We keep getting asked for a small servo kit by people who build their own pick-and-place heads, labelers and small CNC axes. I'd like a 100 W AC servo motor plus the drive that runs it, sold direct from our web shop, 20,000 kits a year. It runs on single-phase 220 V and gives 0.32 N m all day at 3,000 rpm, with 0.96 N m for accelerating. Belts pull sideways on the shaft with up to 76 N, 16 mm out from the mounting face. It has to know the shaft's angle within a turn as soon as it's switched on.

The motor replaces ones already in machines: 40 mm square flange, 30 h7 pilot 3 mm high, two M4 screws on a 46 mm circle, 8 h6 shaft ending 25 mm from the flange, 3 mm key. Keep it under 90 mm behind the flange, bend of the leads included, and under 65 mm tall over the cable exits. It gets splashed, so IP65. Assume a 200 x 200 x 6 mm metal plate behind it and 40 C air. The drive hangs in a cabinet on M4 screws, at most 50 wide, 200 high and 180 deep before the customer's plugs go in. Our cables need a 44-pin D-sub, a six-pin IEEE 1394 socket for the encoder, two RJ45s and an eight-pole terminal at 5 mm pitch. Nobody cleans these cabinets. People must be able to read a fault and change a setting at the drive, or plug in a laptop, without knocking the settings by accident.

Build cost should stay under 75 dollars a kit, and the kit under 1.5 kg for the parcel rate. Returns eat our margin: scuffed shafts, lost keys, packing crumbs in sockets, and drives killed by a shorted motor cable. It should survive a 1 m drop in its carton.

# The design

**What the machine asks of the kit**

1. **Ratings.** 0.32 N m at 314 rad/s is 100 W, so the motor drives the shaft directly, with no reducer. The hard cases are continuous torque in 40 C air, peak torque of 0.96 N m, and 76 N on the shaft 16 mm out.

**Getting 0.32 N m out of a 40 mm square**

2. **Stator in twelve segments.** A one-piece stator has fewer parts, but its wire must go in through a 1.2 mm slot mouth, with room left for the needle. I need 85 turns of 0.28 mm wire per tooth: 5.2 mm² of copper in about 8.9 mm² of lined coil space, or 59 %. Single teeth can be wound from outside and then closed into a ring, tongue in groove. The stack is 30 mm long with a 20 mm bore. Rated torque then asks for a shear of 0.32 / (2π x 0.01² x 0.03) = 17 kPa at the bore, and peak torque for 51 kPa.

3. **Eight poles in two rows.** Twelve teeth and eight poles cog 24 times a turn, every 15 degrees. Two magnet rows offset by 7.5 degrees oppose each other's main cogging. The sixteen N45SH magnets are 2.4 mm thick at the crown. Each pulls outward with only 0.0013 x 314² x 0.0083 = 1.1 N at 3,000 rpm, so glue and a 0.15 mm glass wrap hold them. The running gap is 0.3 mm.

4. **Current and heat.** I estimate 1.0 A rms for rated torque and 3.2 A rms (4.6 A amplitude) for peak, still to be tested. Four 1.9 ohm coils make a 7.6 ohm phase. The copper loss is 3 x 1.0² x 7.6 x 1.39 = 32 W hot. On the customer's plate I expect about 95 C at the frame and 120 C in the class F winding.

5. **Holding the stator.** The extruded 6063 housing is only 0.9 mm thick beside the mounting screws, so the interference is at most 0.03 mm. Aluminium outgrows steel by about 11e-6 x 37 x 80 = 0.03 mm when 80 K warmer, which uses up that fit. Epoxy potting therefore fills dovetails in the segments' backs and bonds to the bore. Peak torque is 52 N at that radius, over 12 x 1.2 x 30 = 432 mm²: 0.12 MPa.

**Shaft, bearings and splash**

6. **Bearings.** A 698 in front and a 696 behind have centres 48.3 mm apart. The belt pulls 20.2 mm ahead of the front one, which carries 76 x 68.5 / 48.3 = 108 N. With a catalogue rating of about 2.2 kN, that gives roughly 47,000 h at 3,000 rpm. The C45 shaft sees 76 x 20.2 = 1,535 N mm there, or 31 MPa. The rear bearing is fixed by a shoulder and circlip, to keep the encoder's gap steady; the front one floats on a wave washer.

7. **Cable exits point forward.** Pointing backward, nut and bush would end at 84 mm, and the bend of a 6 mm lead would pass the 90 mm limit. Forward, they lie above the motor's body.

8. **Sealing.** A lip seal closes the pilot. Each spigot has a 1 mm O-ring in a 0.8 mm groove, and each outlet a 1.5 mm gasket that moulded feet stop at 1.2 mm. The tie screws run outside the O-rings.

**Knowing the angle at switch-on**

9. **Magnetic encoder.** A plain optical line disc must first turn to its index mark, and it dislikes dirt. A magnet magnetised across its diameter gives one field direction per shaft angle, and costs less. It sits in a brass hub, which doesn't short its field, 2.9 mm from the board that carries the sensor. A steel cup screens it.

**A drive that cools itself in a dirty cabinet**

10. **Fins instead of a fan.** A fan would clog. One A380 casting is frame, wall mount and heat sink, so there's no separate sink to buy and bolt on. Zinc would cast as well, but the chassis would go from about 0.35 to 0.87 kg and the kit to about 1.8 kg.

11. **Two boards, stacked.** One large board could fit the limits, but makes the drive taller or deeper. The bus capacitors already reach 16 mm above the power board. The control board on 11 mm standoffs beside them adds no width, and the drive stays 42 mm wide.

12. **Power parts.** The module and rectifier lie under the power board, screwed to milled pads through 6.5 mm holes in it. The 220 V supply gives a 310 V bus. At rated power, two 68 uF capacitors hold ripple to about (100 + 32) W / 310 V / (100 Hz x 136 uF) = 31 V. Peak torque at 3,000 rpm draws about 300 + 325 W, nearly five times as much; whether the sagging bus can still drive 3.2 A must be worked out before release, or the capacitors must grow. The module is rated 10 A against the 4.6 A needed. A shunt in each bus rail shuts it down at about 10 A, against shorted motor cables.

13. **Settings behind a cover.** Five digits, four keys and a mini-USB socket sit under a dark cover that opens 94 degrees. Its catches free at about 4 N on a bright tab.

14. **Parcel protection.** A plastic sleeve covers shaft and key, and a silicone plug closes both network sockets. The other sockets and the leads' plugs stay open, so drive and motor each ship in a closed plastic bag.

**How the pieces are made**

- Chassis and both motor shields: die-cast A380, drafted. The shields carry 0.4 mm of stock for turning.
- Housing: extruded with its screw ports, sawn, and bored in one chucking.
- Laminations: M400-50A from progressive dies that interlock the stacks. At 14.4 million stator sheets a year, the dies pay.
- Shaft: C45, turned and ground. Encoder hub: turned brass. Encoder cup: drawn DC01.
- Case (PC-ABS V0), display cover (PC), tab (plated ABS), insulators and encoder carrier (PBT-GF30), encoder cover and outlets (PA6-GF30), sleeve (LDPE): injection moulded. The outlets' threaded noses need slides in the mould.
- Dust plug: pressed silicone. Gaskets, insulating sheet and labels: die-cut.
- Boards: FR4.
- Bought: bearings, seals, magnets, screws, sockets, leads' plugs and electronic parts.

**Order of assembly**

1. Line and wind the teeth, close the ring, solder the connection board, shrink the stator in and pot it.
2. Build the rotor. Press the rear shield's bearing onto it outside the motor, through the inner ring only, so no ball carries the force.
3. Fit the front shield. Solder the phase cores with rotor and rear shield drawn back 25 mm; the cores' loop gives the slack. Slide home and fit two M2.5 x 55 tie screws.
4. Add key, sleeve, encoder and cover. The encoder cores also have a loop, so the cover comes off for service. Stick the hot-surface mark on the housing.
5. On the chassis: insulating sheet, power board, control board, display board. The case slides on from the front and snaps at four points, then the cover goes on.
6. Close motor and drive each in its own plastic bag, and pack them with the printed instructions.

The customer's extension cables join motor and drive. Earth wires go to two M4 screws under the drive.

**Check against the brief**

- Rated and peak torque, and winding temperature: to be tested.
- 76 N side load: met. 108 N at the front bearing gives about 47,000 h, over five years nonstop; the shaft's 31 MPa, or 93 MPa with a notch factor of 3, stays under C45's fatigue strength of about 250 MPa.
- Angle at switch-on: met by the single-turn magnet.
- Motor fit: met; flange, pilot, screws, shaft and key are as given.
- Motor size: met, 76.8 mm long and 57.3 mm tall over the cap nut.
- IP65: to be tested on the motor's body. The leads' plugs aren't sealed; they need sealed connectors, unless the buyer agrees to house them in a dry box.
- Drive size: met, 42 wide, 174 high with the dust plug, 138.7 deep over the D-sub, and about 160 while the cover swings open.
- M4 mounting and sockets: met, though both wall screws need an angled key, as the case leaves only 54 mm in front of them.
- No cleaning: no fan or filter; cooling with dusty fins to be tested.
- Settings and laptop: met.
- Mass: 1.25 kg estimated, unpacked. That leaves 0.25 kg for carton, bags and instructions, so the parcel rate isn't shown until a packed kit is weighed.
- Scuffed shafts and lost keys: the sleeve covers both; to be tested in the parcel.
- Packing crumbs: met by the two closed bags. Only the network sockets are plugged; without the bags, crumbs could get into the D-sub, encoder socket, terminal and the plugs on the motor's leads.
- Shorted motor cable and 1 m drop: to be tested.
- Cost: not costed, so the 75 dollars are still open; parts, labour and tooling must be priced and added up. The magnetic encoder, single chassis casting and snapped case serve it.
- 20,000 a year: the tooled processes suit it.

Weak spots I accept: the winding has no sensor of its own, so the drive limits heating by current and the encoder's temperature reading. A potted stator can't be rewound. 
One stays open: there is no safe-torque-off input, so the machine's contactor must cut the mains. The buyer has yet to say whether that is enough for these machines; if not, the drive needs the input.

Two I don't accept without a warning:

- The frame gets too hot to touch, at about 95 C. A yellow hot-surface mark, 22 mm wide, therefore sits on the housing's side, and the printed instructions have the builder guard the motor without blocking its air.
- There is no brake for vertical axes, so a head can drop when power fails or the drive shuts off. The instructions forbid vertical axes that have no spring-applied brake of their own, wired to close in both cases.

Bags and instructions are packed with the kit; the model that follows doesn't show them.

design.py (build123d, millimetres) builds the pieces and their assembly, and ends with product, the parts list, where each made piece names the folder of its shop programs. Its other words: bodies: what moves as one, the first standing still; joins: how the copies of a body hold; joints: a tree, each at 0 in the pose drawn; holds_by: the pair that keeps a setting, or hand, or load; stops: copies that meet at the end of a range; followers: pushed along until they touch; cables: drawn only; order: each copy with the way it comes from, and how far; show: about six seconds of the product at work; stands: false if it is held, hung or bolted down; mounted: what a wall, door or bench holds; limbs: a latch, tab or flap that bends as part of its piece; yearly: how many are made in a year; spec: the ratings, loads, sizes and flows of such a product; drives: what moves each axis; tools: tool points with their payload; tolerances: datums, sizes and fits that matter, by piece. Part 1 of 3:

FILE: design.py
"""40 mm, 100 W AC servo motor with its 220 V drive."""
from functools import cache
from math import cos, radians, sin, tan

from build123d import *


# ======================================================================================== motor
# Motor pieces: z runs along the shaft from the mounting face to the rear, y up, x toward the drive.
FLANGE, FLANGE_T, CORNER_R = 40, 5, 2.5
MOTOR_L = 76.8
PILOT_D, PILOT_H = 29.99, 3  # 30 h7
BOLT_CIRCLE, BOLT_HOLE_D, RELIEF_R = 46, 4.5, 3.6  # two M4 screws; the corners behind them are relieved
CORNER = BOLT_CIRCLE / 2 * cos(radians(45))
BOLT_HOLES = [(CORNER, CORNER), (-CORNER, -CORNER)]
TIES = [(-CORNER, CORNER), (CORNER, -CORNER)]  # tie screws
TIE_L, TIE_PORT_D, TIE_HOLE_D = 55, 3, 2.7  # 4.5 of thread in the front shield
HOUSING_START, HOUSING_END, SHIELD_END = 7.5, 44, 58  # the cover's seam lies behind the power outlet
STOCK = 0.4  # machining stock on die castings
HOT_MARK_W, HOT_MARK_R, HOT_MARK_AT = 24, 1.5, (25.75, -7.5)  # on the housing's flat side, away from the leads
LEAD_IN = 0.3
SPIGOT_L, SPIGOT_PLAY, MOULDED_PLAY = 2.7, 0.03, 0.15
FRONT_BORE, STATOR_BORE, COVER_BORE, EXTRUDED_BORE = 36.5, 37, 34, 36
CORD, GROOVE_W, GROOVE_DEPTH, GROOVE_LAND = 1, 1.3, 0.8, 0.6  # O-ring grooves with 20 % squeeze
SEAL_D, SEAL_W, SEAL_RECESS_D = 28, 2.5, 16.5
FRONT_BEARING, FRONT_BEARING_Z, FRONT_WEB_D = (8, 19, 6), 1.2, 15  # 698, floating
REAR_BEARING, REAR_BEARING_Z, REAR_WEB_D = (6, 15, 5), 50, 12.6  # 696, fixed
WAVE_H, SHIELD_DEPTH = 0.7, 0.6  # fitted height of the wave washer, recess for the bearings' shields
FRONT_BOSS_D, FRONT_BOSS_Z, FRONT_FLOOR_Z, FRONT_ROOM_D = 21.8, 6.8, 3.5, 33.6
REAR_BOSS_D, REAR_BOSS_Z, REAR_FLOOR_Z, REAR_ROOM_D = 18.4, 47.6, 54, 33.6
CLIP_GROOVE_D, CLIP_GROOVE_W, CLIP_T = 15.7, 1.1, 1  # DIN 472 15 x 1
CARRIER_SEAT_D = 29

# Stator: 12 segments, wound one by one, closed to a ring, shrunk into the housing and potted
TEETH, LAMINATION_T, LAMINATIONS, STACK_Z = 12, 0.5, 60, 11
STACK_L, HALF_PITCH = LAMINATIONS * LAMINATION_T, 180 / TEETH
STATOR_D, AIR_BORE = STATOR_BORE + 0.03, 20  # a light shrink fit, as the housing is thin at its reliefs; when hot, the potting holds the stator
TOOTH_W, SHOE_X, SLOT_MOUTH, SLOT_FLOOR_X, SLOT_R = 2.5, 10.8, 1.2, 15.5, 0.25
TONGUE_D, TONGUE_R, GRIP_NOTCH = 1.1, 17.3, (1.2, 1.6, 0.6)  # the winder and the shrinking fixture hold a segment by its dovetail: mouth, floor, depth
LOCK_D, LOCK_H, LOCK_GRIP, STATOR_LOCKS = 1, 0.3, 0.02, [(12, 0), (15.4, 0)]  # half-sheared pegs, which the die presses into the next sheet
LINER_T, CUFF = 0.13, 1.5
TURNS, WIRE_D, COIL_OHMS = 85, 0.28, 1.9  # 73 % of the lined slot, over the enamel
SADDLE_R, INNER_CHEEK, OUTER_CHEEK, WIRE_POST = 0.4, (4.4, 3.4), (6.2, 4.7), (1.2, 1)  # width, height
SADDLE_T = CUFF + SADDLE_R
TAIL_R, TAIL_NOTCH_W = 15.15, 1.6
RING_OD, RING_ID, RING_T = 32, 21, 1
RING_Z = STACK_Z + STACK_L + OUTER_CHEEK[1]
TERMINAL_R, PHASE_COILS, LEAD_TERMINAL = 12.8, (0, 30, 60), (1, 4, 1.5)  # 3 of air to the earthed shield; post's diameter and height, foot
PHASE_ENDS = [turn - HALF_PITCH / 2 for turn in PHASE_COILS]
POTTING_D, POTTING_FRONT, POTTING_REAR, POTTING_COLLAR = 33, 5.8, 47.8, 0.6

# Rotor: 8 poles in two offset rows
POLES, SKEW, CORE_D, CORE_BORE, RIB_W, RIB_H = 8, 7.5, 14.3, 9, 0.75, 0.4
MAGNET_T, MAGNET_EDGE, MAGNET_SPAN, WRAP_T = 2.4, 1.6, 38, 0.15
ROTOR_LOCK_R, CORE_KEY_W, CORE_KEY_R, CORE_KEY_PLAY = 5.85, 1.5, 3.95, 0.05  # a groove in the shaft clocks both packs
SHAFT_D, SHAFT_OUT = 7.995, 25  # 8 h6
SEAT_OVER, COLLAR_D, NECK_D, STUB_D, SHAFT_END = 0.005, 10.5, 7.7, 4.97, 60  # bearing seats k5
CORE_SEAT_D = CORE_BORE + 0.04  # knurled
KEY_W, KEY_L, KEY_Z, KEYWAY_DEPTH = 3, 14, -16, 1.8  # DIN 6885 A
END_THREAD, END_DRILL = 6, 8  # M3 in the shaft's end
SLEEVE_WALL, SLEEVE_FLANGE_D, SLEEVE_Z = 1, 16, -3.4

# Encoder
HUB_D, HUB_L, HUB_BORE, HUB_POCKET_D, HUB_POCKET = 8, 8, 5, 6.1, 2
HUB_Z = REAR_BEARING_Z + REAR_BEARING[2]
SENSOR_MAGNET = (6, 2.5)
CARRIER_H, CARRIER_WALL, CARRIER_POST_D = 8.4, 1.5, 4.6
ENCODER_SCREWS = [(11.2, 0), (-11.2, 0)]
ENCODER_BOARD_D, ENCODER_BOARD_T, ENCODER_BOARD_Z = 28.4, 1.6, SHIELD_END + CARRIER_H
ENCODER_SOCKET_AT = (4, 3)
CUP_D, CUP_H, CUP_T, CUP_R, CUP_HOLE_D, CUP_HOLE_Z, CUP_HOLE_TURN = 32.6, 13.5, 0.5, 2.5, 8, 68.3, 67  # the hole passes the lead's plug
CUP_PEG_AT, CUP_PEG_D = (0, -7), 2  # on the cover; it turns the cup's hole to the outlet
EARTH_LUG_AT, LUG_T = (-11.3, 5.5), 0.5

# Encoder cover and cable outlets
COVER_WALL, COVER_SEAT, COVER_EAR_Z, COVER_EAR_W, COVER_DRAFT = 1.8, 3, 74.2, 4.1, 1
COVER_SCREWS = [(x, y) for x in (-17, 17) for y in (-9.3, 9.3)]
POWER_OUTLET, ENCODER_OUTLET = (-6.5, 21.3, 51), (8, 24.5, 67.5)
OUTLET_W, OUTLET_L, OUTLET_H, OUTLET_WALL, OUTLET_ROOM_W = 17.6, 14, 11.7, 1.5, 6.4
OUTLET_FOOT, OUTLET_FOOT_D, OUTLET_FLANGE, OUTLET_NOTCH_R = 1.2, 3.8, 2.8, 2.3
OUTLET_SCREWS = [(x, y) for x in (-6.5, 6.5) for y in (-4.6, 4.6)]
NOSE_D, NOSE_PITCH, NOSE_L, NOSE_RUN_OUT, NOSE_Z = 10, 1, 5, 0.8, 6.5  # M10 x 1, moulded, with 1.3 of wall under its root
NUT_D, NUT_AF, NUT_L, NUT_RIBBED_L, NUT_RIBS, NUT_GAP = 12.6, 11, 8.5, 5.4, 20, 0.3
BUSH_D, BUSH_L, NECK_OD, NECK_OUT = 8.6, 2, 6.8, 0.7  # the nut's cone closes the bush on the lead
GASKET_T, GASKET_HOLE_D, CABLE_HOLE_D, CABLE_HOLE_L, CABLE_D, BUSH_SQUEEZE = 1.5, 4.4, 5.5, 9, 6, 0.4
GROMMET_BORE, GROMMET_L = GASKET_HOLE_D, 6  # in the rear shield's cable hole
HOOD_L, HOOD_SCREWS = 29, [(5, 6), (5, -6)]

# ======================================================================================== drive
# Case and chassis: x to the right, y from the front to the rear, z up.
WIDTH, DEPTH, HEIGHT = 42, 135, 165
EDGE_R, FRONT_R = 1.5, 1
FRONT_WALL, REAR_WALL, CASE_DRAFT = 2.2, 1.55, 0.55  # the walls thicken toward the front
SINK_X, SINK_Y = 18.5, 77  # the corner that the heat sink takes
PANEL_Y, PANEL_Z, PANEL_WALL = 3.7, 131, 2  # the sunk panel under the display cover
HINGE_R = 2.8
HINGE_Y, HINGE_Z = PANEL_Y + HINGE_R, HEIGHT - HINGE_R
LID_WALL, LID_T, LID_CHEEK_Y, LID_LIP_Y, LID_PLAY, LID_OPEN = 2.2, 1.5, 5, 3.4, 0.2, 94  # front wall; cheeks and lips
HINGE_PIN_D, HINGE_PIN_L, HINGE_PIN_X, HINGE_PIN_GRIP = 2, 8, 0.2, 0.01  # two pins whose knurls bite into the case
FRICTION_SEAT = HINGE_PIN_D + 2 * CORD + 0.2, GROOVE_DEPTH - LID_PLAY  # an O-ring on each pin brakes the cover
# The shut cover is held by a nub in each cheek, behind a spring arm of the case; about 4 N on the tab frees it
NUB_H, NUB_Z, NUB_PRELOAD = 0.5, (133.4, 135.4), 0.1
ARM_T, ARM_Y, ARM_Z, ARM_SLIT, ARM_BEND = 1.2, (3, 4.2), (133.2, 142), 0.8, 4
TAB_AT, TAB_SIZE, TAB_PEGS, TAB_PEG_D = (12.2, 134), (10.5, 4.4, 3), (-3, 3), 1.6
FINGER_NOTCH = (11.5, 3.2, 1.8)
SIDE_VENTS, SIDE_VENT, SIDE_VENT_PITCH, SIDE_VENT_AT = 8, (3, 12), 5.85, (39.8, 153.5)
VENT_W, VENT_PITCH = 2.4, 6
TOP_VENTS = [(3.2, 9.2, 16.5, 10), (22.5, 31.5, 69, 8), (34.2, 38.8, 21, 16)]  # x from, x to, first y, count
BOTTOM_VENTS = [(3.2, 8.2, 58.5, 3), (22.5, 29.5, 21, 17), (32, 38.8, 21, 17)]
PORT_WINDOW = (16, 31.5, 18.5, 48)
KNOCKOUT, KNOCKOUT_SLIT = (19, 33, 51, 64.5), 1
GROOVES, GROOVE_Y, GROOVE_STEP, GROOVE_INSET, GROOVE_RISE, GROOVE_SLOPE, GROOVE_SIZE = 5, 95, 7, 16.6, 2.1, 12.5, (1.2, 0.4)
LABEL_AT, LABEL_SIZE, LABEL_R, LABEL_T = (49.3, 83), (64, 90), 1.5, 0.2
STICKER_AT, STICKER_D, STICKER_T = (28, 125.5), 18, 0.1
SNAPS_Z, SNAP_TAB_W, SNAP_SLIT, SNAP_ARM, BARB_W, BARB_H, CATCH_PLAY = (27.5, 137.5), 14, 1, 10, 10, 0.9, 0.2
SKIRT_Z = 10  # the side wall covers the back plate's edge from this far from each end
RIGHT_CATCH_Y, LEFT_CATCH_Y = 133.2, 75.2
GUIDES_Z, GUIDE_T, GUIDE_L, GUIDE_PLAY, GUIDE_LEAD_IN = (67, 112), 1.4, 12, 0.15, (0.9, 2)  # they centre the case before the sockets reach their windows

PLATE_X0, PLATE_X1, PLATE_Y, PLATE_INSET, PLATE_STEP = 9, 13, 5, 5, (16, 126)
BACK_T, BACK_DRAFT, BACK_EDGE_X, RIM_T, FIN_END_H = 4, 1.1, 40.2, 4, 2
BAFFLE_Y, BAFFLE_X, BAFFLE_INSET = 74.7, 2.3, 2.5
FINS, FIN_Y, FIN_PITCH, FIN_T, FIN_X, FIN_Z0, FIN_Z1, FIN_DRAFT = 5, 88.5, 9.5, 2.9, 1.5, 19, 157, 3.5
INNER_FINS, INNER_FIN_Y, INNER_FIN_X = 6, 19.5, 3.2  # in the flue between the left rows of vents
MOUNT_X, MOUNT_INSET, MOUNT_D = 4.8, 4, 4.5  # M4 hole at the top, slot at the bottom; a head of 8 clears the plate
EARTH_SCREWS, EARTH_Z, EARTH_BOSS, EARTH_WASHER_T = [(8, 30), (8, 42)], 4.5, (9.2, 12), 0.5  # they face down, close behind the terminal
EARTH_WINDOW = (3.2, 12.8, 17, 55)
PAD_X, BOSS_D, SHEET_T, SHEET_HOLE_D, SHEET_PLAY = 13.8, 6.5, 0.25, 8, 0.9

# Boards: x is the drive's y, y is the drive's z
BOARD_T, POWER_X, STANDOFF_L = 1.6, 19.5, 11
CONTROL_X = POWER_X + BOARD_T + STANDOFF_L
POWER_OUTLINE = [(3, 6), (129, 6), (129, 159), (53, 159), (53, 136), (20, 136), (20, 53), (3, 53)]
CONTROL_OUTLINE = [(2.8, 54), (68, 54), (68, 161), (13.6, 161), (13.6, 127), (2.8, 127)]
POWER_SCREWS = [(30, 11), (76, 11), (121, 11), (121, 151)]
STANDOFFS = [(25, 62), (50, 62), (25, 124), (58, 151)]
BOARD_HOLE_D, ACCESS_D = 3.2, 6.5
MODULE_AT, MODULE_SIZE, MODULE_PITCH, MODULE_ROWS = (101.75, 108), (44.4, 22, 5.4), 39.3, (11.75, -13.5)  # SDIP-25L
MODULE_LEGS = ((0, 2.35, 5.95, 8.3, 10.65, 14.25, 16.6, 20.2, 22.55, 24.9, 28.5, 30.85, 34.45, 36.8, 39.15, 41.5), (0.25, 4.95, 9.65, 14.35, 20.85, 27.35, 32.05, 36.75, 41.45))
BRIDGE_AT, BRIDGE_SIZE, BRIDGE_PITCH = (93.25, 34), (15.2, 15.2, 5.3), 10.8
HOT_SCREWS = [(MODULE_AT[0] - MODULE_PITCH / 2, MODULE_AT[1]), (MODULE_AT[0] + MODULE_PITCH / 2, MODULE_AT[1]), BRIDGE_AT]
TERMINAL_AT, TERMINAL_POLES, TERMINAL_PITCH, TERMINAL_SIZE, TERMINAL_RIB = (8.5, 30), 8, 5, (12, 42, 8.6), (22, 1.8)
TERMINAL_KEYS, TERMINAL_KEY = (-13.5, 13.5), (2.2, 1.3)
LAMP_AT, LAMP_X, LAMP_D = (17, 40.5), 34.3, 2
CAPACITORS, CAPACITOR_SIZE, CAPACITOR_PITCH = [(97, 75), (97, 56)], (16, 25), 7.5
RELAY_AT, RESISTOR_AT, TRANSFORMER_AT = (116, 28), (115, 41), (80, 148)
FUSES, FUSE_SIZE, FUSE_PITCH = [(33.5, 50), (35.5, 41.5)], (5.5, 21.5), 25
VARISTORS, FILTER_AT = [(53, 41.3), (58.5, 41.3)], (64.8, 40.8)  # 6 from the control board
STACK_HEADER_AT, STACK_PINS = (50, 98), 10
DSUB_AT, DSUB_SIZE, DSUB_POSTS, DSUB_PEG_X = (2.8, 98.3), (53, 12.5), 47.04, 4.94  # IEC 60807-3 shell size B
ENCODER_PORT_AT, ENCODER_PORT_SIZE = (-0.8, 61), (17, 7.4, 13.2)  # IEEE 1394, six pins
NET_PORT_AT, NET_PORT_SIZE, NET_PORT_PITCH, NET_MOUTH = (33.3, 161.8), (34, 15.7, 13), 15.75, (11.7, 6.9)  # IEC 60603-7 (RJ45)
NET_MOUTH_Z, NET_PEGS = 6.5, ((28.45, 5.46, 3.25), (32, 8.89, 1.57))  # pegs: apart, behind the mouth, diameter
DISPLAY_Y, DISPLAY_OUTLINE = 11.5, (3.5, 38.5, 130, 160.5)
DISPLAY_BAR, DISPLAY_RELIEF = (7.5, 31.5, 19, 6.6), (14, 25.5, 2.2)  # the chassis carries the display board: x from, x to, back, height; room for the socket's legs
WINDOW_PLAY = 0.5
DISPLAY_SCREWS, DIGITS_AT, DIGITS_SIZE = [(10.5, 133.5), (29, 133.5)], (21, 154), (31, 10, 6)
KEYS, KEY_STEM_D, USB_AT, USB_SIZE = [(9 + 8 * k, 143) for k in range(4)], 3.5, (21, 135.6), (7.7, 3.9, 6.3)  # mini-B; an overmould of 10.6 x 8.5 clears ledge and keys
PANEL_HEADER_AT, PANEL_PINS = (CONTROL_X - 2, 141.2), 4
GRIP_L, GRIP_H = 26, 12.2  # the dust plug's grip

# Where things stand
MOTOR_AT, MOTOR_TURN = (100.5, -26, FLANGE / 2), 4
MOTOR = Plane(MOTOR_AT, x_dir=(-cos(radians(MOTOR_TURN)), sin(radians(MOTOR_TURN)), 0), z_dir=(sin(radians(MOTOR_TURN)), cos(radians(MOTOR_TURN)), 0))
POWER_PLUG = Plane((55, 219.5, 4), x_dir=(1, 0.1, 0), z_dir=(-0.08, 0.8, 0.6))
ENCODER_PLUG = Plane((73.5, 207, 9), x_dir=(0.96, -0.27, 0), z_dir=(0.27, 0.96, 0.1))

TAP_DRILL = {2: 1.6, 2.5: 2.05, 3: 2.5, 4: 3.3}
PITCH = {2: 0.4, 2.5: 0.45, 3: 0.5, 4: 0.7}
TIE_TAP, COVER_TAP, OUTLET_TAP = (6.1, 6.8), (4.6, 5.4), (2.9, 3.6)  # depths of thread and drill
BOSS_TAP, DISPLAY_TAP, EARTH_TAP = (5.4, 6.3), (5.2, 6), (8.7, 9.8)
PILOT_HOLE_D = 1.75  # for the 2.2 tapping screws
ON_BASE = (Align.CENTER, Align.CENTER, Align.MIN)
CUT = Mode.SUBTRACT


# ======================================================================================== features
def slope(degrees):
    return tan(radians(degrees))


def polar(r, degrees):
    return r * cos(radians(degrees)), r * sin(radians(degrees))


def block(x0, x1, y0, y1, z0, z1, mode=Mode.ADD):
    """A box between limits."""
    with Locations((x0, y0, z0)):
        Box(x1 - x0, y1 - y0, z1 - z0, align=Align.MIN, mode=mode)


def rod(d, z0, z1, mode=Mode.ADD):
    """A cylinder along z at each of the current locations."""
    with Locations((0, 0, z0)):
        Cylinder(d / 2, z1 - z0, align=ON_BASE, mode=mode)


def outline(points, plane=Plane.XY):
    """A closed sketch through corners (x, y) or (x, y, radius)."""
    corners = [Vector(p[:2]) for p in points]
    if sum(a.cross(b).Z for a, b in zip(corners, corners[1:] + corners[:1])) < 0:
        corners.reverse()
    with BuildSketch(plane) as sketch:
        Polygon(*corners, align=None)
        for x, y, radius in (p for p in points if len(p) == 3):
            fillet(sketch.vertices().sort_by_distance((x, y, 0))[0], radius)
    return sketch.sketch


def rectangle(x0, x1, y0, y1, radius=0, plane=Plane.XY):
    return outline([(x, y, radius) if radius else (x, y) for x, y in ((x0, y0), (x1, y0), (x1, y1), (x0, y1))], plane)


def drafted(sketch, height, angle, mode=Mode.ADD):
    """A prism along z whose walls lean inward."""
    with BuildPart() as prism:
        extrude(sketch, height)
        draft(prism.faces().sort_by(Axis.Z)[1:-1], Plane(sketch.face()), angle)
    add(prism.part, mode=mode)


def turned(points, mode=Mode.ADD):
    """A profile of (radius, z) corners, revolved about z."""
    revolve(outline(points, Plane.XZ), Axis.Z, mode=mode)


def tapped(size, thread, drilled, point=140):
    """A tapped hole down from each of the current locations."""
    r = TAP_DRILL[size] / 2
    rod(size, -thread, 0, CUT)
    rod(2 * r, -drilled, 0, CUT)
    if point < 180:
        with Locations((0, 0, -drilled - r / slope(point / 2))):
            Cone(0, r, r / slope(point / 2), align=ON_BASE, mode=CUT)


def toward_front(z):
    """A motor plane that looks to the front; its x and y are the motor's y and x."""
    return Plane((0, 0, z), x_dir=(0, 1, 0), z_dir=(0, 0, -1))


def seat_of(outlet):
    """The face that a cable outlet stands on; the outlet's y runs to the rear."""
    return Plane(outlet, x_dir=(-1, 0, 0), z_dir=(0, 1, 0))


def side(x):
    """A drive plane that looks to the right; its x and y are the drive's y and z."""
    return Plane.YZ.offset(x)


def left_side(x):
    """A drive plane that looks to the left; its x and y are the drive's z and y."""
    return Plane((x, 0, 0), x_dir=(0, 0, 1), z_dir=(-1, 0, 0))


def front(y):
    """A drive plane that looks to the front; its x and y are the drive's x and z."""
    return Plane.XZ.offset(-y)


def motor_corners():
    """The square of the body, relieved behind the two mounting holes."""
    near, far = CORNER - RELIEF_R, FLANGE / 2
    half = [(far, -far, CORNER_R), (far, near, 0.8), (near, near, RELIEF_R), (near, far, 0.8)]
    return half + [(-x, -y, r) for x, y, r in half]


def motor_outline(plane=Plane.XY):
    return outline(motor_corners(), plane)


def spigot(bore, root, way, play=SPIGOT_PLAY):
    """Corners of a spigot with its O-ring groove, from the root to the tip."""
    r, floor = (bore - play) / 2, bore / 2 - GROOVE_DEPTH
    steps = [(r, 0), (r, GROOVE_LAND), (floor, GROOVE_LAND), (floor, GROOVE_LAND + GROOVE_W), (r, GROOVE_LAND + GROOVE_W), (r, SPIGOT_L - LEAD_IN), (r - LEAD_IN, SPIGOT_L)]
    return [(x, root + way * z) for x, z in steps]


# ======================================================================================== motor frame
@cache
def front_casting():
    pilot, seal, seat, web = PILOT_D / 2 + STOCK, SEAL_D / 2 - STOCK, FRONT_BEARING[1] / 2 - STOCK, FRONT_WEB_D / 2 - STOCK
    nose, tip, ring = -PILOT_H - STOCK, HOUSING_START + SPIGOT_L + STOCK, FRONT_BORE / 2 + STOCK
    seal_floor, seat_floor = SEAL_W - PILOT_H - STOCK, FRONT_BEARING_Z - WAVE_H + STOCK
    with BuildPart() as casting:
        drafted(rectangle(-FLANGE / 2, FLANGE / 2, -FLANGE / 2, FLANGE / 2, CORNER_R, Plane.XY.offset(-STOCK)), FLANGE_T + STOCK, 1.3)
        drafted(motor_outline(Plane.XY.offset(-STOCK)), HOUSING_START + 2 * STOCK, 1.3)
        turned([(0, nose), (pilot, nose), (pilot + 0.2, -STOCK), (ring + 0.2, -STOCK), (ring + 0.2, HOUSING_START + STOCK), (ring, tip), (0, tip)])
        turned([(0, nose), (seal, nose), (seal - 0.3, seal_floor, 0.8), (web, seal_floor), (web - 0.1, -STOCK), (web, seat_floor), (seat - 0.4, seat_floor, 0.8),
                (seat, FRONT_BOSS_Z), (FRONT_BOSS_D / 2, FRONT_BOSS_Z), (FRONT_BOSS_D / 2 + 0.3, FRONT_FLOOR_Z, 1), (FRONT_ROOM_D / 2 - 0.2, FRONT_FLOOR_Z, 1),
                (FRONT_ROOM_D / 2, tip), (0, tip)], CUT)
    return casting.part


def make_front_shield():
    pilot, seal, seat, web = PILOT_D / 2, SEAL_D / 2, FRONT_BEARING[1] / 2, FRONT_WEB_D / 2
    with BuildPart() as shield:
        add(front_casting())
        # mounting face, pilot and seal seat
        turned([(FLANGE, 0), (pilot, 0), (pilot, 0.2 - PILOT_H), (pilot - 0.2, -PILOT_H), (seal + 0.2, -PILOT_H), (seal, 0.2 - PILOT_H),
                (seal, SEAL_W - PILOT_H), (0, SEAL_W - PILOT_H), (0, -2 * PILOT_H), (FLANGE, -2 * PILOT_H)], CUT)
        # spigot and bearing seat
        turned([(FLANGE, HOUSING_START), *spigot(FRONT_BORE, HOUSING_START, 1), (0, HOUSING_START + SPIGOT_L), (0, STACK_Z), (FLANGE, STACK_Z)], CUT)
        turned([(0, -PILOT_H), (web, -PILOT_H), (web, FRONT_BEARING_Z - WAVE_H), (seat, FRONT_BEARING_Z - WAVE_H), (seat, FRONT_BOSS_Z - LEAD_IN),
                (seat + LEAD_IN, FRONT_BOSS_Z), (0, FRONT_BOSS_Z)], CUT)
        with Locations(*BOLT_HOLES):
            rod(BOLT_HOLE_D, 0, FLANGE_T, CUT)
        with Locations(Plane.XY.offset(HOUSING_START)), Locations(*TIES):
            tapped(2.5, *TIE_TAP, point=180)
    return shield.part


def housing_section():
    with BuildSketch() as section:
        add(motor_outline())
        Circle(EXTRUDED_BORE / 2, mode=CUT)
        with Locations(*TIES):
            Circle(TIE_PORT_D / 2, mode=CUT)
    return section.sketch


def make_stator_housing():
    small, large = FRONT_BORE / 2, STATOR_BORE / 2
    with BuildPart() as housing:
        extrude(Pos(0, 0, HOUSING_START) * housing_section(), HOUSING_END - HOUSING_START)
        turned([(0, HOUSING_START), (small + LEAD_IN, HOUSING_START), (small, HOUSING_START + LEAD_IN), (small, STACK_Z), (large, STACK_Z),
                (large, HOUSING_END - LEAD_IN), (large + LEAD_IN, HOUSING_END), (0, HOUSING_END)], CUT)
    return housing.part


def make_hot_mark():
    """A yellow label, printed with the hot-surface sign ISO 7010 W017."""
    half, rise = HOT_MARK_W / 2, HOT_MARK_W * cos(radians(30))
    with BuildPart() as mark:
        extrude(outline([(-half, 0, HOT_MARK_R), (half, 0, HOT_MARK_R), (0, rise, HOT_MARK_R)]), STICKER_T)
    return mark.part


@cache
def rear_casting():
    parting, nose, tail = SHIELD_END + STOCK, HOUSING_END - SPIGOT_L - STOCK, SHIELD_END + SPIGOT_L + STOCK
    ring, collar, seat, web = STATOR_BORE / 2 + STOCK, COVER_BORE / 2 + STOCK, REAR_BEARING[1] / 2 - STOCK, REAR_WEB_D / 2 - STOCK
    x, y, _ = POWER_OUTLET
    with BuildPart() as casting:
        length = parting - HOUSING_END + STOCK
        extrude(motor_outline(toward_front(parting)), length, taper=1.3)
        extrude(rectangle(y - 3, y + 2 * STOCK, x - OUTLET_W / 2 - STOCK, x + OUTLET_W / 2 + STOCK, 0.8, toward_front(parting)), length, taper=1.3)
        turned([(0, nose), (ring - 0.1, nose), (ring + 0.05, HOUSING_END - STOCK), (collar + 0.2, parting), (collar, tail), (0, tail)])
        turned([(0, nose), (REAR_ROOM_D / 2, nose), (REAR_ROOM_D / 2 - 0.3, REAR_FLOOR_Z, 1), (REAR_BOSS_D / 2 + 0.4, REAR_FLOOR_Z, 0.8), (REAR_BOSS_D / 2, REAR_BOSS_Z),
                (seat, REAR_BOSS_Z), (seat - 0.45, HUB_Z - STOCK), (web, HUB_Z - STOCK), (web - 0.35, parting), (CARRIER_SEAT_D / 2 - STOCK - 0.3, parting, 0.8),
                (CARRIER_SEAT_D / 2 - STOCK, tail), (0, tail)], CUT)
    return casting.part


def make_rear_shield():
    seat, web, groove, recess = REAR_BEARING[1] / 2, REAR_WEB_D / 2, CLIP_GROOVE_D / 2, CARRIER_SEAT_D / 2
    tail = SHIELD_END + SPIGOT_L
    with BuildPart() as shield:
        add(rear_casting())
        # stator side: spigot, bearing seat and circlip groove
        turned([(FLANGE, HOUSING_END), *spigot(STATOR_BORE, HOUSING_END, -1), (0, HOUSING_END - SPIGOT_L), (0, STACK_Z), (FLANGE, STACK_Z)], CUT)
        turned([(0, REAR_BOSS_Z), (seat + LEAD_IN, REAR_BOSS_Z), (seat, REAR_BOSS_Z + LEAD_IN), (seat, REAR_BEARING_Z - CLIP_GROOVE_W), (groove, REAR_BEARING_Z - CLIP_GROOVE_W),
                (groove, REAR_BEARING_Z), (seat, REAR_BEARING_Z), (seat, HUB_Z), (web, HUB_Z), (web, tail), (0, tail)], CUT)
        # encoder side: the cover's spigot and the carrier's seat
        turned([(FLANGE, SHIELD_END), *spigot(COVER_BORE, SHIELD_END, 1, MOULDED_PLAY), (recess + LEAD_IN, tail), (recess, tail - LEAD_IN), (recess, SHIELD_END), (0, SHIELD_END),
                (0, MOTOR_L), (FLANGE, MOTOR_L)], CUT)
        with Locations(*TIES):
            rod(TIE_HOLE_D, HOUSING_END, SHIELD_END, CUT)
        with Locations(*ENCODER_SCREWS):
            rod(2, REAR_FLOOR_Z - 1, SHIELD_END, CUT)
        with Locations(EARTH_LUG_AT):
            rod(2.5, REAR_FLOOR_Z - 1, SHIELD_END, CUT)
        with Locations(Plane.XY.offset(SHIELD_END)), Locations(*COVER_SCREWS):
            tapped(2, *COVER_TAP)
        # the power outlet's pad
        with Locations(seat_of(POWER_OUTLET)):
            Box(FLANGE, FLANGE, 2, align=ON_BASE, mode=CUT)
            rod(CABLE_HOLE_D, -CABLE_HOLE_L, 0, CUT)
            with Locations(*OUTLET_SCREWS):  # blind, as they lie outside the gasket
                tapped(2, *OUTLET_TAP)
    return shield.part


@cache
def cover_room():
    bore, roof = COVER_BORE / 2, MOTOR_L - COVER_WALL
    with BuildPart() as room:
        turned([(0, SHIELD_END), (bore + 0.4, SHIELD_END), (bore, SHIELD_END + 0.4), (bore, SHIELD_END + COVER_SEAT), (bore - 0.25, roof, 1), (0, roof)])
        with Locations(Plane.XY.offset(SHIELD_END)):
            with Locations(*TIES):  # the corners are cored over the tie screws' heads
                Cone(2.55, 2.25, roof - SHIELD_END, align=ON_BASE)
            with Locations(*COVER_SCREWS):
                Cone(1.25, 1.1, COVER_EAR_Z - SHIELD_END, align=ON_BASE)
        with Locations(CUP_PEG_AT):
            rod(CUP_PEG_D, roof - 2 * CUP_T, roof, CUT)
    return room.part


@cache
def cover_window():
    """The cable window and the screw pilots in the encoder outlet's pad."""
    x, y = OUTLET_ROOM_W / 2, OUTLET_L / 2 - OUTLET_WALL
    with BuildPart() as window:
        extrude(rectangle(-x, x, -y, y, 1, seat_of(ENCODER_OUTLET).rotated((180, 0, 0))), 13, taper=COVER_DRAFT)
        with Locations(seat_of(ENCODER_OUTLET)), Locations(*OUTLET_SCREWS):
            rod(PILOT_HOLE_D, -5.8, 0)
    return window.part


def make_encoder_cover():
    x, y, _ = ENCODER_OUTLET
    length = MOTOR_L - SHIELD_END
    with BuildPart() as cover:
        drafted(motor_outline(Plane.XY.offset(SHIELD_END)), length, COVER_DRAFT)
        chamfer(cover.edges().group_by(Axis.Z)[-1], 0.4)
        # the encoder outlet's pad
        extrude(rectangle(x - OUTLET_W / 2 - 0.4, x + OUTLET_W / 2 + 0.4, FLANGE / 2 - 1.2, y + 2, 0.8, Plane.XY.offset(SHIELD_END)), length - 1.5, taper=COVER_DRAFT)
        with Locations(seat_of(ENCODER_OUTLET)):
            Box(FLANGE, FLANGE, 3, align=ON_BASE, mode=CUT)
        add(cover_window(), mode=CUT)
        add(cover_room(), mode=CUT)
        with BuildSketch(Plane.XY.offset(COVER_EAR_Z)):
            with Locations(*[(1.1 * x, y) for x, y in COVER_SCREWS]):
                SlotCenterToCenter(0.2 * abs(COVER_SCREWS[0][0]), COVER_EAR_W)
            with Locations(*[(1.1 * x, y + y / abs(y) * COVER_EAR_W / 2) for x, y in COVER_SCREWS if x * y > 0]):  # two ears run out into the reliefs
                Rectangle(0.2 * abs(COVER_SCREWS[0][0]) + COVER_EAR_W, COVER_EAR_W)
        extrude(amount=MOTOR_L - COVER_EAR_Z, mode=CUT)
    return cover.part


@cache
def outlet_room():
    x, y, height = OUTLET_W / 2 - OUTLET_WALL, OUTLET_L / 2 - OUTLET_WALL, OUTLET_H - OUTLET_WALL - OUTLET_FOOT
    with BuildPart() as room:
        extrude(rectangle(-OUTLET_ROOM_W / 2, OUTLET_ROOM_W / 2, -y, y, 0.8, Plane.XY.offset(OUTLET_FOOT)), height, taper=0.6)
        extrude(rectangle(-x, x, -1, 1, 0.5, Plane.XY.offset(OUTLET_FOOT)), height, taper=0.6)
    return room.part


def make_cable_outlet():
    x, y = OUTLET_W / 2, OUTLET_L / 2
    notch_x, notch_y = (v - OUTLET_NOTCH_R for v in OUTLET_SCREWS[-1])
    quarter = [(x, notch_y, 0.5), (notch_x, notch_y, OUTLET_NOTCH_R - 0.4), (notch_x, y, 0.5)]
    half = quarter + [(-a, b, r) for a, b, r in quarter[::-1]]
    with BuildPart() as outlet:
        extrude(rectangle(-x, x, -y, y, 1.5, Plane.XY.offset(OUTLET_FOOT)), OUTLET_FLANGE - OUTLET_FOOT)
        drafted(outline(half + [(-a, -b, r) for a, b, r in half], Plane.XY.offset(OUTLET_FLANGE)), OUTLET_H - OUTLET_FLANGE, 0.6)
        with Locations(*OUTLET_SCREWS):
            rod(OUTLET_FOOT_D, 0, OUTLET_FOOT)  # the feet set the gasket's squeeze
            rod(2.4, 0, OUTLET_FLANGE, CUT)
        with Locations(Plane((0, -y, NOSE_Z), z_dir=(0, -1, 0))):
            rod(NOSE_D, -0.4, NOSE_L)
            with Locations((0, 0, -2 * OUTLET_WALL)):
                Cone(CABLE_D / 2, CABLE_D / 2 + 0.1, NOSE_L + 2 * OUTLET_WALL, align=ON_BASE, mode=CUT)
        add(outlet_room(), mode=CUT)
    return outlet.part


def make_cap_nut():
    chamber, neck, seat = BUSH_D / 2 + 0.1, NECK_OD / 2 + 0.1, NOSE_L - NUT_GAP + BUSH_L
    with BuildPart() as nut:
        with BuildSketch():
            Circle(NUT_D / 2)
            with PolarLocations(NUT_D / 2 + 0.2, NUT_RIBS):
                Circle(0.5, mode=CUT)
        extrude(amount=NUT_RIBBED_L)
        with BuildSketch(Plane.XY.offset(NUT_RIBBED_L)):
            RegularPolygon(NUT_AF / 2, 6, major_radius=False, rotation=30)
        extrude(amount=NUT_L - NUT_RIBBED_L)
        turned([(NUT_AF / 2 - 0.5, NUT_L), (NUT_D / 2, NUT_L), (NUT_D / 2, NUT_L - 1)], CUT)
        turned([(0, 0), (NOSE_D / 2, 0), (NOSE_D / 2, NOSE_L), (chamber, NOSE_L), (chamber, seat), (neck, seat + chamber - neck), (neck, NUT_L), (0, NUT_L)], CUT)
    return nut.part


def gasket_corners():
    x, y = OUTLET_W / 2, OUTLET_L / 2
    notch_x, notch_y = (v - OUTLET_FOOT_D / 2 - 0.05 for v in OUTLET_SCREWS[-1])
    quarter = [(x, notch_y, 0.5), (notch_x, notch_y, OUTLET_FOOT_D / 2 - 0.1), (notch_x, y, 0.5)]
    half = quarter + [(-a, b, r) for a, b, r in quarter[::-1]]
    return half + [(-a, -b, r) for a, b, r in half]


def make_outlet_gasket():
    with BuildPart() as gasket:
        extrude(outline(gasket_corners()), GASKET_T)
        rod(GASKET_HOLE_D, 0, GASKET_T, CUT)
    return gasket.part


def make_cable_bush():
    shoulder, tip = BUSH_L + BUSH_SQUEEZE, NUT_GAP + NUT_L + NECK_OUT - NOSE_L
    with BuildPart() as bush:
        turned([(CABLE_D / 2, 0), (BUSH_D / 2, 0), (BUSH_D / 2, shoulder), (NECK_OD / 2, shoulder + (BUSH_D - NECK_OD) / 2), (NECK_OD / 2, tip, 0.3), (CABLE_D / 2, tip)])
    return bush.part


# ======================================================================================== stator
def mirrored(corners):
    """The corners on the other side of the x axis, in the order that closes the outline."""
    return [(p[0], -p[1], *p[2:]) for p in corners[::-1]]


def slot_y(x, inset=0):
    """Where the middle of the slot lies beside a tooth along x."""
    return x * slope(HALF_PITCH) - inset / cos(radians(HALF_PITCH))


def interlocks(places):
    """Half shears: a pit below, a peg above."""
    with Locations(*places):
        rod(LOCK_D, 0, LOCK_H, CUT)
        rod(LOCK_D + LOCK_GRIP, LAMINATION_T, LAMINATION_T + LOCK_H)


def dovetail_corners():
    """One flank of the notch in a segment's back."""
    outer, (mouth, floor, depth) = STATOR_D / 2, GRIP_NOTCH
    return [(outer, mouth / 2), (outer - depth, floor / 2, SLOT_R)]


@cache
def segment_section():
    """One tooth along x with its share of the yoke: a tongue on one side, a groove on the other."""
    inner, outer = AIR_BORE / 2 - 1, STATOR_D / 2
    half = [(inner, slot_y(inner, SLOT_MOUTH / 2)), (SHOE_X, slot_y(SHOE_X, SLOT_MOUTH / 2), SLOT_R), (SHOE_X, TOOTH_W / 2, SLOT_R), (SLOT_FLOOR_X, TOOTH_W / 2, SLOT_R),
            (SLOT_FLOOR_X, slot_y(SLOT_FLOOR_X)), (outer, slot_y(outer)), *dovetail_corners()]
    tooth = outline(half + mirrored(half))
    with BuildSketch() as section:
        add(tooth)
        Circle(outer, mode=Mode.INTERSECT)
        Circle(AIR_BORE / 2, mode=CUT)
        for way, mode in ((1, Mode.ADD), (-1, CUT)):
            with Locations(polar(TONGUE_R, way * HALF_PITCH)):
                Circle(TONGUE_D / 2, mode=mode)
    return section.sketch


def make_stator_lamination():
    with BuildPart() as lamination:
        extrude(segment_section(), LAMINATION_T)
        interlocks(STATOR_LOCKS)
    return lamination.part


def make_slot_liner():
    """It lines shoe, tooth and yoke; after winding its flap is folded over the coil, as phase separator and slot closure."""
    def corners(inset):
        x0, x1, y = SHOE_X + inset, SLOT_FLOOR_X - inset, TOOTH_W / 2 + inset
        return [(x, y) if inset else (x, y, SLOT_R) for x in (x0, x1)] + [(x, slot_y(x, inset)) for x in (x1, x0)]

    with BuildPart() as liner:  # the flap's lap is left out
        extrude(outline(corners(0)), STACK_L / 2 + CUFF, both=True)
        extrude(outline(corners(LINER_T)), STACK_L / 2 + CUFF, both=True, mode=CUT)
    return liner.part


def bobbin_end(posts):
    """The saddle that the end turns lie on, between two cheeks; z = 0 is the stack's end."""
    crowned = lambda width, height, radius, x: outline([(-width / 2, 0), (width / 2, 0), (width / 2, height, radius), (-width / 2, height, radius)], side(x))
    (post_w, post_h), post_y, top = WIRE_POST, POTTING_D / 2 - 0.6, OUTER_CHEEK[1]
    with BuildPart() as end:
        extrude(crowned(TOOTH_W, SADDLE_T, SADDLE_R, SHOE_X), SLOT_FLOOR_X - SHOE_X)
        extrude(crowned(*INNER_CHEEK, 0.6, SHOE_X), -2)
        extrude(crowned(*OUTER_CHEEK, 0.3, SLOT_FLOOR_X), 2)
        for y in (polar(post_y, way * HALF_PITCH / 2)[1] for way in (1, -1) if posts):
            block(SLOT_FLOOR_X, SLOT_FLOOR_X + 2, y - post_w / 2, y + post_w / 2, top, top + post_h)
    return end.part


def round_cheeks():
    """The cheeks' backs follow the bore and the potting's outside."""
    add(make_ring(AIR_BORE, POTTING_D, STACK_L), mode=Mode.INTERSECT)


def make_tooth_insulator():
    """At the front; its pegs enter the first sheet's pits."""
    with BuildPart() as insulator:
        add(bobbin_end(False))
        round_cheeks()
        with Locations(*STATOR_LOCKS):
            rod(LOCK_D - 0.1, 0.05 - LOCK_H, 0)
    return insulator.part


def make_post_insulator():
    """At the rear, over the last sheet's pegs; its posts carry the coil's ends and locate the connection board."""
    with BuildPart() as insulator:
        add(bobbin_end(True))
        round_cheeks()
        with Locations(*STATOR_LOCKS):
            rod(LOCK_D + 0.1, 0, LOCK_H + 0.1, CUT)
    return insulator.part


@cache
def coil_outside():
    """The turns as one solid, as thick at the ends as in the slot"""
    inside, top = STACK_L / 2 + SADDLE_T, STACK_L / 2 + OUTER_CHEEK[1] + RING_T
    with BuildPart() as coil:
        for x in (SHOE_X + LINER_T, SLOT_FLOOR_X - LINER_T):
            build = slot_y(x, LINER_T) - TOOTH_W / 2 - LINER_T
            with BuildSketch(side(x)):
                RectangleRounded(2 * slot_y(x, LINER_T), 2 * (inside + build), build + SADDLE_R)
        loft()
        with PolarLocations(TAIL_R, 2, -HALF_PITCH / 2, 2 * HALF_PITCH):  # once the board is on, the ends are bent over onto its pads; drawn upright
            rod(WIRE_D, inside, top)
    return coil.part


def make_coil():
    half, inside = TOOTH_W / 2 + LINER_T, STACK_L / 2 + SADDLE_T
    with BuildPart() as coil:
        add(coil_outside())
        extrude(rectangle(-half, half, -inside, inside, SADDLE_R, side(SHOE_X)), SLOT_FLOOR_X - SHOE_X, mode=CUT)
    return coil.part


def make_connection_board():
    """Each open notch takes a wire post with its coil's end."""
    with BuildPart() as board:
        with BuildSketch():
            Circle(RING_OD / 2)
            Circle(RING_ID / 2, mode=CUT)
            with PolarLocations(TAIL_R - WIRE_D / 2 + TAIL_NOTCH_W, 2 * TEETH, HALF_PITCH / 2):
                SlotOverall(2 * TAIL_NOTCH_W, TAIL_NOTCH_W, mode=CUT)
        extrude(amount=RING_T)
    return board.part


def make_lead_terminal():
    d, height, foot = LEAD_TERMINAL
    with BuildPart() as terminal:
        rod(foot, 0, 0.5)
        rod(d, 0, height)
    return terminal.part


def make_potting():
    """Cast over a mandrel round end turns and board. With the rear shield's boss it shuts the power lead's cores off from the rotor.
    From a collar at the front it fills the segments' dovetails, and so keys and bonds the stator to the housing's bare bore."""
    bore, r, end, boss = AIR_BORE / 2, POTTING_D / 2, STACK_Z + STACK_L, FRONT_BOSS_D / 2 + 0.3
    collar, small, large = STACK_Z - POTTING_COLLAR, FRONT_BORE / 2, STATOR_BORE / 2
    dovetail = outline(dovetail_corners() + mirrored(dovetail_corners()))
    with BuildPart() as potting:  # the resin between the turns is left out
        turned([(bore, FRONT_BOSS_Z + 0.4), (boss, FRONT_BOSS_Z + 0.4), (boss + 2, POTTING_FRONT), (r, POTTING_FRONT), (r, collar), (small, collar), (small, STACK_Z),
                (large, STACK_Z), (large, end), (r, end), (r, POTTING_REAR), (bore, POTTING_REAR)])
        with BuildSketch(Plane.XY.offset(STACK_Z)):  # the iron, but for the slots' mouths and the dovetails
            Circle(FLANGE / 2)
            with PolarLocations(0, TEETH):
                add(dovetail, mode=CUT)
            with PolarLocations(SHOE_X, TEETH, HALF_PITCH):
                Rectangle(3, SLOT_MOUTH, mode=CUT)
        extrude(amount=STACK_L, mode=CUT)
        with BuildSketch(Plane.XY.offset(STACK_Z - CUFF)):  # the lined slots
            RegularPolygon(SLOT_FLOOR_X, TEETH, major_radius=False, rotation=HALF_PITCH)
            RegularPolygon(SHOE_X, TEETH, major_radius=False, rotation=HALF_PITCH, mode=CUT)
        extrude(amount=STACK_L + 2 * CUFF, mode=CUT)
        for place, part in ((Pos(0, 0, STACK_Z) * Rot(180, 0, 0), bobbin_end(False)), (Pos(0, 0, end), bobbin_end(True)), (Pos(0, 0, STACK_Z + STACK_L / 2), coil_outside())):
            with PolarLocations(0, TEETH):
                add(place * part, mode=CUT)
        with Locations((0, 0, RING_Z)):
            add(make_connection_board(), mode=CUT)
        with Locations(*[(*polar(TERMINAL_R, turn), RING_Z + RING_T) for turn in PHASE_ENDS]):
            add(make_lead_terminal(), mode=CUT)
    return potting.part


# ======================================================================================== rotor
def shaft_corners():
    """The shaft's outline as (radius, z), from the output end to the encoder end."""
    out, first, collar, core, neck, second, stub = (d / 2 for d in (SHAFT_D, FRONT_BEARING[0] + SEAT_OVER, COLLAR_D, CORE_SEAT_D, NECK_D, REAR_BEARING[0] + SEAT_OVER, STUB_D))
    shoulder, core_end = FRONT_BEARING_Z + FRONT_BEARING[2], STACK_Z + STACK_L
    return [(out - 0.5, -SHAFT_OUT), (out, 0.5 - SHAFT_OUT), (out, 0), (first, FRONT_BEARING_Z - 0.5), (first, shoulder), (collar, shoulder), (collar, STACK_Z),
            (core, STACK_Z), (core, core_end), (neck, core_end + 1.5), (neck, REAR_BEARING_Z), (second, REAR_BEARING_Z), (second, HUB_Z - LEAD_IN), (second - LEAD_IN, HUB_Z),
            (stub, HUB_Z), (stub, SHAFT_END - LEAD_IN), (stub - LEAD_IN, SHAFT_END)]


def make_shaft():
    with BuildPart() as shaft:
        turned([(0, -SHAFT_OUT), *shaft_corners(), (0, SHAFT_END)])
        with BuildSketch(Plane((0, SHAFT_D / 2 - KEYWAY_DEPTH, KEY_Z), x_dir=(0, 0, 1), z_dir=(0, 1, 0))):
            SlotOverall(KEY_L, KEY_W)
        extrude(amount=KEY_W, mode=CUT)
        with BuildSketch(Plane((0, CORE_KEY_R, STACK_Z + STACK_L / 2 + 1), x_dir=(0, 0, 1), z_dir=(0, 1, 0))):
            SlotCenterToCenter(STACK_L + 2, CORE_KEY_W)
        extrude(amount=COLLAR_D, mode=CUT)
        with Locations(toward_front(-SHAFT_OUT)):
            tapped(3, END_THREAD, END_DRILL)
    return shaft.part


def make_key():
    with BuildPart() as key:
        with BuildSketch():
            SlotOverall(KEY_L, KEY_W)
        extrude(amount=KEY_W)
    return key.part

def core_hole():
    """The bore with its key, which lies half the skew off a pole: the front pack goes on turned over."""
    with BuildSketch() as hole:
        Circle(CORE_BORE / 2)
        with PolarLocations(CORE_KEY_R + CORE_KEY_PLAY + 1, 1, SKEW / 2):
            RectangleRounded(2, CORE_KEY_W - CORE_KEY_PLAY, 0.2, mode=CUT)
    return hole.sketch


def rotor_locks():
    return [polar(ROTOR_LOCK_R, 45 + 90 * k) for k in range(4)]


def make_rotor_lamination():
    with BuildPart() as lamination:
        with BuildSketch():
            Circle(CORE_D / 2)
            with PolarLocations(CORE_D / 2, POLES, 180 / POLES):
                Rectangle(2 * RIB_H, RIB_W)
        extrude(amount=LAMINATION_T)
        extrude(core_hole(), LAMINATION_T, mode=CUT)
        interlocks(rotor_locks())
    return lamination.part


def make_rotor_magnet():
    r, half = CORE_D / 2, MAGNET_SPAN / 2
    with BuildPart() as magnet:
        with BuildSketch():
            with BuildLine():
                inner = ThreePointArc(polar(r, -half), (r, 0), polar(r, half))
                crown = ThreePointArc(polar(r + MAGNET_EDGE, -half), (r + MAGNET_T, 0), polar(r + MAGNET_EDGE, half))
                Line(inner @ 0, crown @ 0)
                Line(inner @ 1, crown @ 1)
            make_face()
        extrude(amount=STACK_L / 2)
    return magnet.part


def make_ring(bore, outside, height):
    """A plain ring: a bearing's ring, a washer or the magnet wrap."""
    with BuildPart() as ring:
        rod(outside, 0, height)
        rod(bore, 0, height, CUT)
    return ring.part


def make_bearing_ring(size, outer):
    """A ring of a shielded bearing: the outer ring's shields reach into the inner ring's recesses."""
    bore, outside, width = size
    split = bore + 0.32 * (outside - bore)  # no balls or cage
    with BuildPart() as ring:
        add(make_ring(split + 0.1, outside, width) if outer else make_ring(bore, split, width))
        if outer:
            with Locations((0, 0, 0.1), (0, 0, width - SHIELD_DEPTH + 0.03)):
                add(make_ring(split - 0.7, outside - 1, SHIELD_DEPTH - 0.13))
        else:
            with Locations((0, 0, 0), (0, 0, width - SHIELD_DEPTH)):
                add(make_ring(split - 0.8, outside, SHIELD_DEPTH), mode=CUT)
    return ring.part


def make_encoder_hub():
    r, bore, pocket = HUB_D / 2, HUB_BORE / 2, HUB_POCKET_D / 2
    with BuildPart() as hub:
        turned([(bore + LEAD_IN, 0), (r, 0), (r, HUB_L - 0.2), (r - 0.2, HUB_L), (pocket + 0.2, HUB_L), (pocket, HUB_L - 0.2), (pocket, HUB_L - HUB_POCKET),
                (bore, HUB_L - HUB_POCKET), (bore, LEAD_IN)])
    return hub.part


def make_sensor_magnet():
    with BuildPart() as magnet:
        rod(SENSOR_MAGNET[0], 0, SENSOR_MAGNET[1])
        chamfer(magnet.edges().filter_by(GeomType.CIRCLE), 0.15)
    return magnet.part


def make_shaft_sleeve():
    """The shipping cap over shaft and key; z runs from its flange to its closed end."""
    length, bore, key_top = SHAFT_OUT + SLEEVE_Z, SHAFT_D / 2 + 0.13, SHAFT_D / 2 - KEYWAY_DEPTH + KEY_W + 0.25
    with BuildPart() as sleeve:
        rod(SLEEVE_FLANGE_D, 0, SLEEVE_WALL)
        for wall, mode in ((SLEEVE_WALL, Mode.ADD), (0, CUT)):
            half, depth = KEY_W / 2 + 0.25 + wall, length + wall
            Cone(bore + wall, bore + wall - depth * slope(0.55), depth, align=ON_BASE, mode=mode)
            drafted(outline([(-half, 0), (half, 0), (half, key_top + wall, 0.4 + wall), (-half, key_top + wall, 0.4 + wall)]), depth, 0.55, mode)
    return sleeve.part


# ======================================================================================== encoder
def make_encoder_carrier():
    r = (CARRIER_SEAT_D - MOULDED_PLAY) / 2
    with BuildPart() as carrier:
        turned([(r - CARRIER_WALL, 0), (r, 0), (r, SPIGOT_L), (r - 0.1, CARRIER_H), (r - CARRIER_WALL + 0.15, CARRIER_H)])
        with Locations(*ENCODER_SCREWS):
            Cone(CARRIER_POST_D / 2, CARRIER_POST_D / 2 - 0.15, CARRIER_H, align=ON_BASE)
            Cone(1.15, 1.25, CARRIER_H, align=ON_BASE, mode=CUT)
    return carrier.part


def make_encoder_board():
    with BuildPart() as board:
        rod(ENCODER_BOARD_D, 0, ENCODER_BOARD_T)
        with Locations(*ENCODER_SCREWS):
            rod(2.2, 0, ENCODER_BOARD_T, CUT)
    return board.part


def cup_corners():
    r = CUP_D / 2
    return [(0, 0), (r, 0, CUP_R), (r, -CUP_H), (r - CUP_T, -CUP_H), (r - CUP_T, -CUP_T, CUP_R - CUP_T), (0, -CUP_T)]


def make_encoder_shield():
    """A soft steel cup; z = 0 is its floor's outside."""
    with BuildPart() as cup:
        turned(cup_corners())
        with Locations(Plane((0, 0, CUP_HOLE_Z - MOTOR_L + COVER_WALL), z_dir=polar(1, CUP_HOLE_TURN))):
            rod(CUP_HOLE_D, 0, CUP_D, CUT)
        with Locations(CUP_PEG_AT):
            rod(CUP_PEG_D + 0.3, -CUP_T, 0, CUT)
    return cup.part


def make_wire_socket():
    """Four-way socket with its plug in it; the wires leave toward +y."""
    with BuildPart() as socket:
        block(-4.1, 4.1, -1.6, 2.5, 0, 4.2)
        block(-3.1, 3.1, 2.5, 4.5, 0.6, 3.4)
    return socket.part


# ======================================================================================== small bought parts
def make_oil_seal():
    r, lip, recess = SEAL_D / 2, SHAFT_D / 2 - 0.1, SEAL_RECESS_D / 2
    with BuildPart() as seal:
        turned([(r + 0.05, 0), (r + 0.05, SEAL_W - LEAD_IN), (r - 0.2, SEAL_W), (lip + 1.5, SEAL_W), (lip, SEAL_W - 1), (lip, SEAL_W - 1.6), (lip + 1, 0.6), (recess - 0.3, 0.6), (recess, 0)])
    return seal.part


def make_o_ring(bore):
    with BuildPart() as ring:
        Torus((bore + CORD) / 2, CORD / 2)
    return ring.part


def make_circlip():
    r = CLIP_GROOVE_D / 2
    with BuildPart() as clip:
        with BuildSketch():
            Circle(r)
            with Locations((0.3, 0)):
                Circle(r - 1.7, mode=CUT)
            with Locations(polar(r - 1.6, 24), polar(r - 1.6, -24)):
                Circle(1.4)
                Circle(0.6, mode=CUT)
            with Locations((r, 0)):
                Rectangle(6, 2.6, mode=CUT)
        extrude(amount=CLIP_T)
    return clip.part


def make_earth_lug():
    with BuildPart() as lug:
        rod(5, 0, LUG_T)
        block(0, 5.5, -0.9, 0.9, 0, LUG_T)
        block(3, 5.5, -0.9, 0.9, 0, 1.8)
        rod(2.7, 0, LUG_T, CUT)
    return lug.part


def make_pan_screw(d, length):
    head_d, head_h = {2: (4, 1.6), 2.2: (4.2, 1.8), 2.5: (5, 2.1), 3: (5.6, 2.4), 4: (8, 3.1)}[d]
    tip = (0.2, 1.8) if d == 2.2 else (0.38 * d, 0.12 * d)
    with BuildPart() as screw:
        turned([(0, -length), (tip[0], -length), (d / 2, tip[1] - length), (d / 2, 0), (head_d / 2, 0), (head_d / 2, head_h, 0.55 * head_h), (0, head_h)])
        with Locations((0, 0, head_h)), PolarLocations(0, 2, 0, 180):
            Box(0.55 * head_d, 0.12 * head_d, 1.2 * head_h, mode=CUT)
    return screw.part


def make_cap_screw(d, length):
    head_d, key = {2: (3.8, 1.5), 2.5: (4.5, 2)}[d]
    with BuildPart() as screw:
        turned([(0, -length), (0.38 * d, -length), (d / 2, 0.12 * d - length), (d / 2, 0), (head_d / 2, 0), (head_d / 2, 0.9 * d), (head_d / 2 - 0.08 * d, d), (0, d)])
        with BuildSketch(Plane.XY.offset(d)):
            RegularPolygon(key / 2, 6, major_radius=False)
        extrude(amount=-0.55 * d, mode=CUT)
    return screw.part


def make_plug(ways):
    """A square latching plug at 4.2 pitch; z runs from the wire side to the mating end."""
    half = 2.1 * ways + 0.7
    with BuildPart() as plug:
        block(-half, half, -half, half, 0, 14)
        with GridLocations(4.2, 4.2, ways, ways):
            Box(3.7, 3.7, 24, align=ON_BASE)
            rod(2.4, 16, 24, CUT)
            rod(2.8, 0, 3, CUT)
        if ways == 2:  # mounting ears and latch
            for way in (1, -1):
                extrude(outline([(way * half, 3), (way * (half + 1.2), 3), (way * (half + 1.2), 6), (way * half, 12)], Plane.YZ), 1.2, both=True)
            extrude(outline([(half, 8), (half + 2.6, 8), (half + 3.6, 2), (half + 4.6, 2), (half + 3.8, 19), (half + 1.6, 19), (half + 2.6, 10), (half, 10)], Plane.XZ), 1.8, both=True)
    return plug.part


def make_plug_hood():
    """Cable clamp and hood of the encoder plug; z runs from the cable to the plug."""
    with BuildPart() as hood:
        for z, width, height in ((0, 11, 18), (9, 13, 20), (20, 17, 20), (HOOD_L, 17, 20)):
            with BuildSketch(Plane.XY.offset(z)):
                RectangleRounded(width, height, 1.5)
        loft(ruled=True)
        block(-7, 7, -7, 7, HOOD_L - 14, HOOD_L, CUT)
        block(-9, 9, -6, 6, HOOD_L - 5, HOOD_L, CUT)
        block(-3, 3, -11, 11, HOOD_L - 4, HOOD_L, CUT)
        block(-4.5, 4.5, -6, 6, 9, HOOD_L, CUT)
        rod(CABLE_D, 0, HOOD_L, CUT)
        with Locations(*[Plane((4, y, z), z_dir=(1, 0, 0)) for z, y in HOOD_SCREWS]):
            rod(4.4, 0, 5, CUT)
            rod(2, -7, 0, CUT)
    return hood.part


# ======================================================================================== drive housing
def back_face_y(x):
    """The drafted front of the chassis' back plate."""
    return DEPTH - BACK_T + abs(x - PLATE_X1) * slope(BACK_DRAFT)
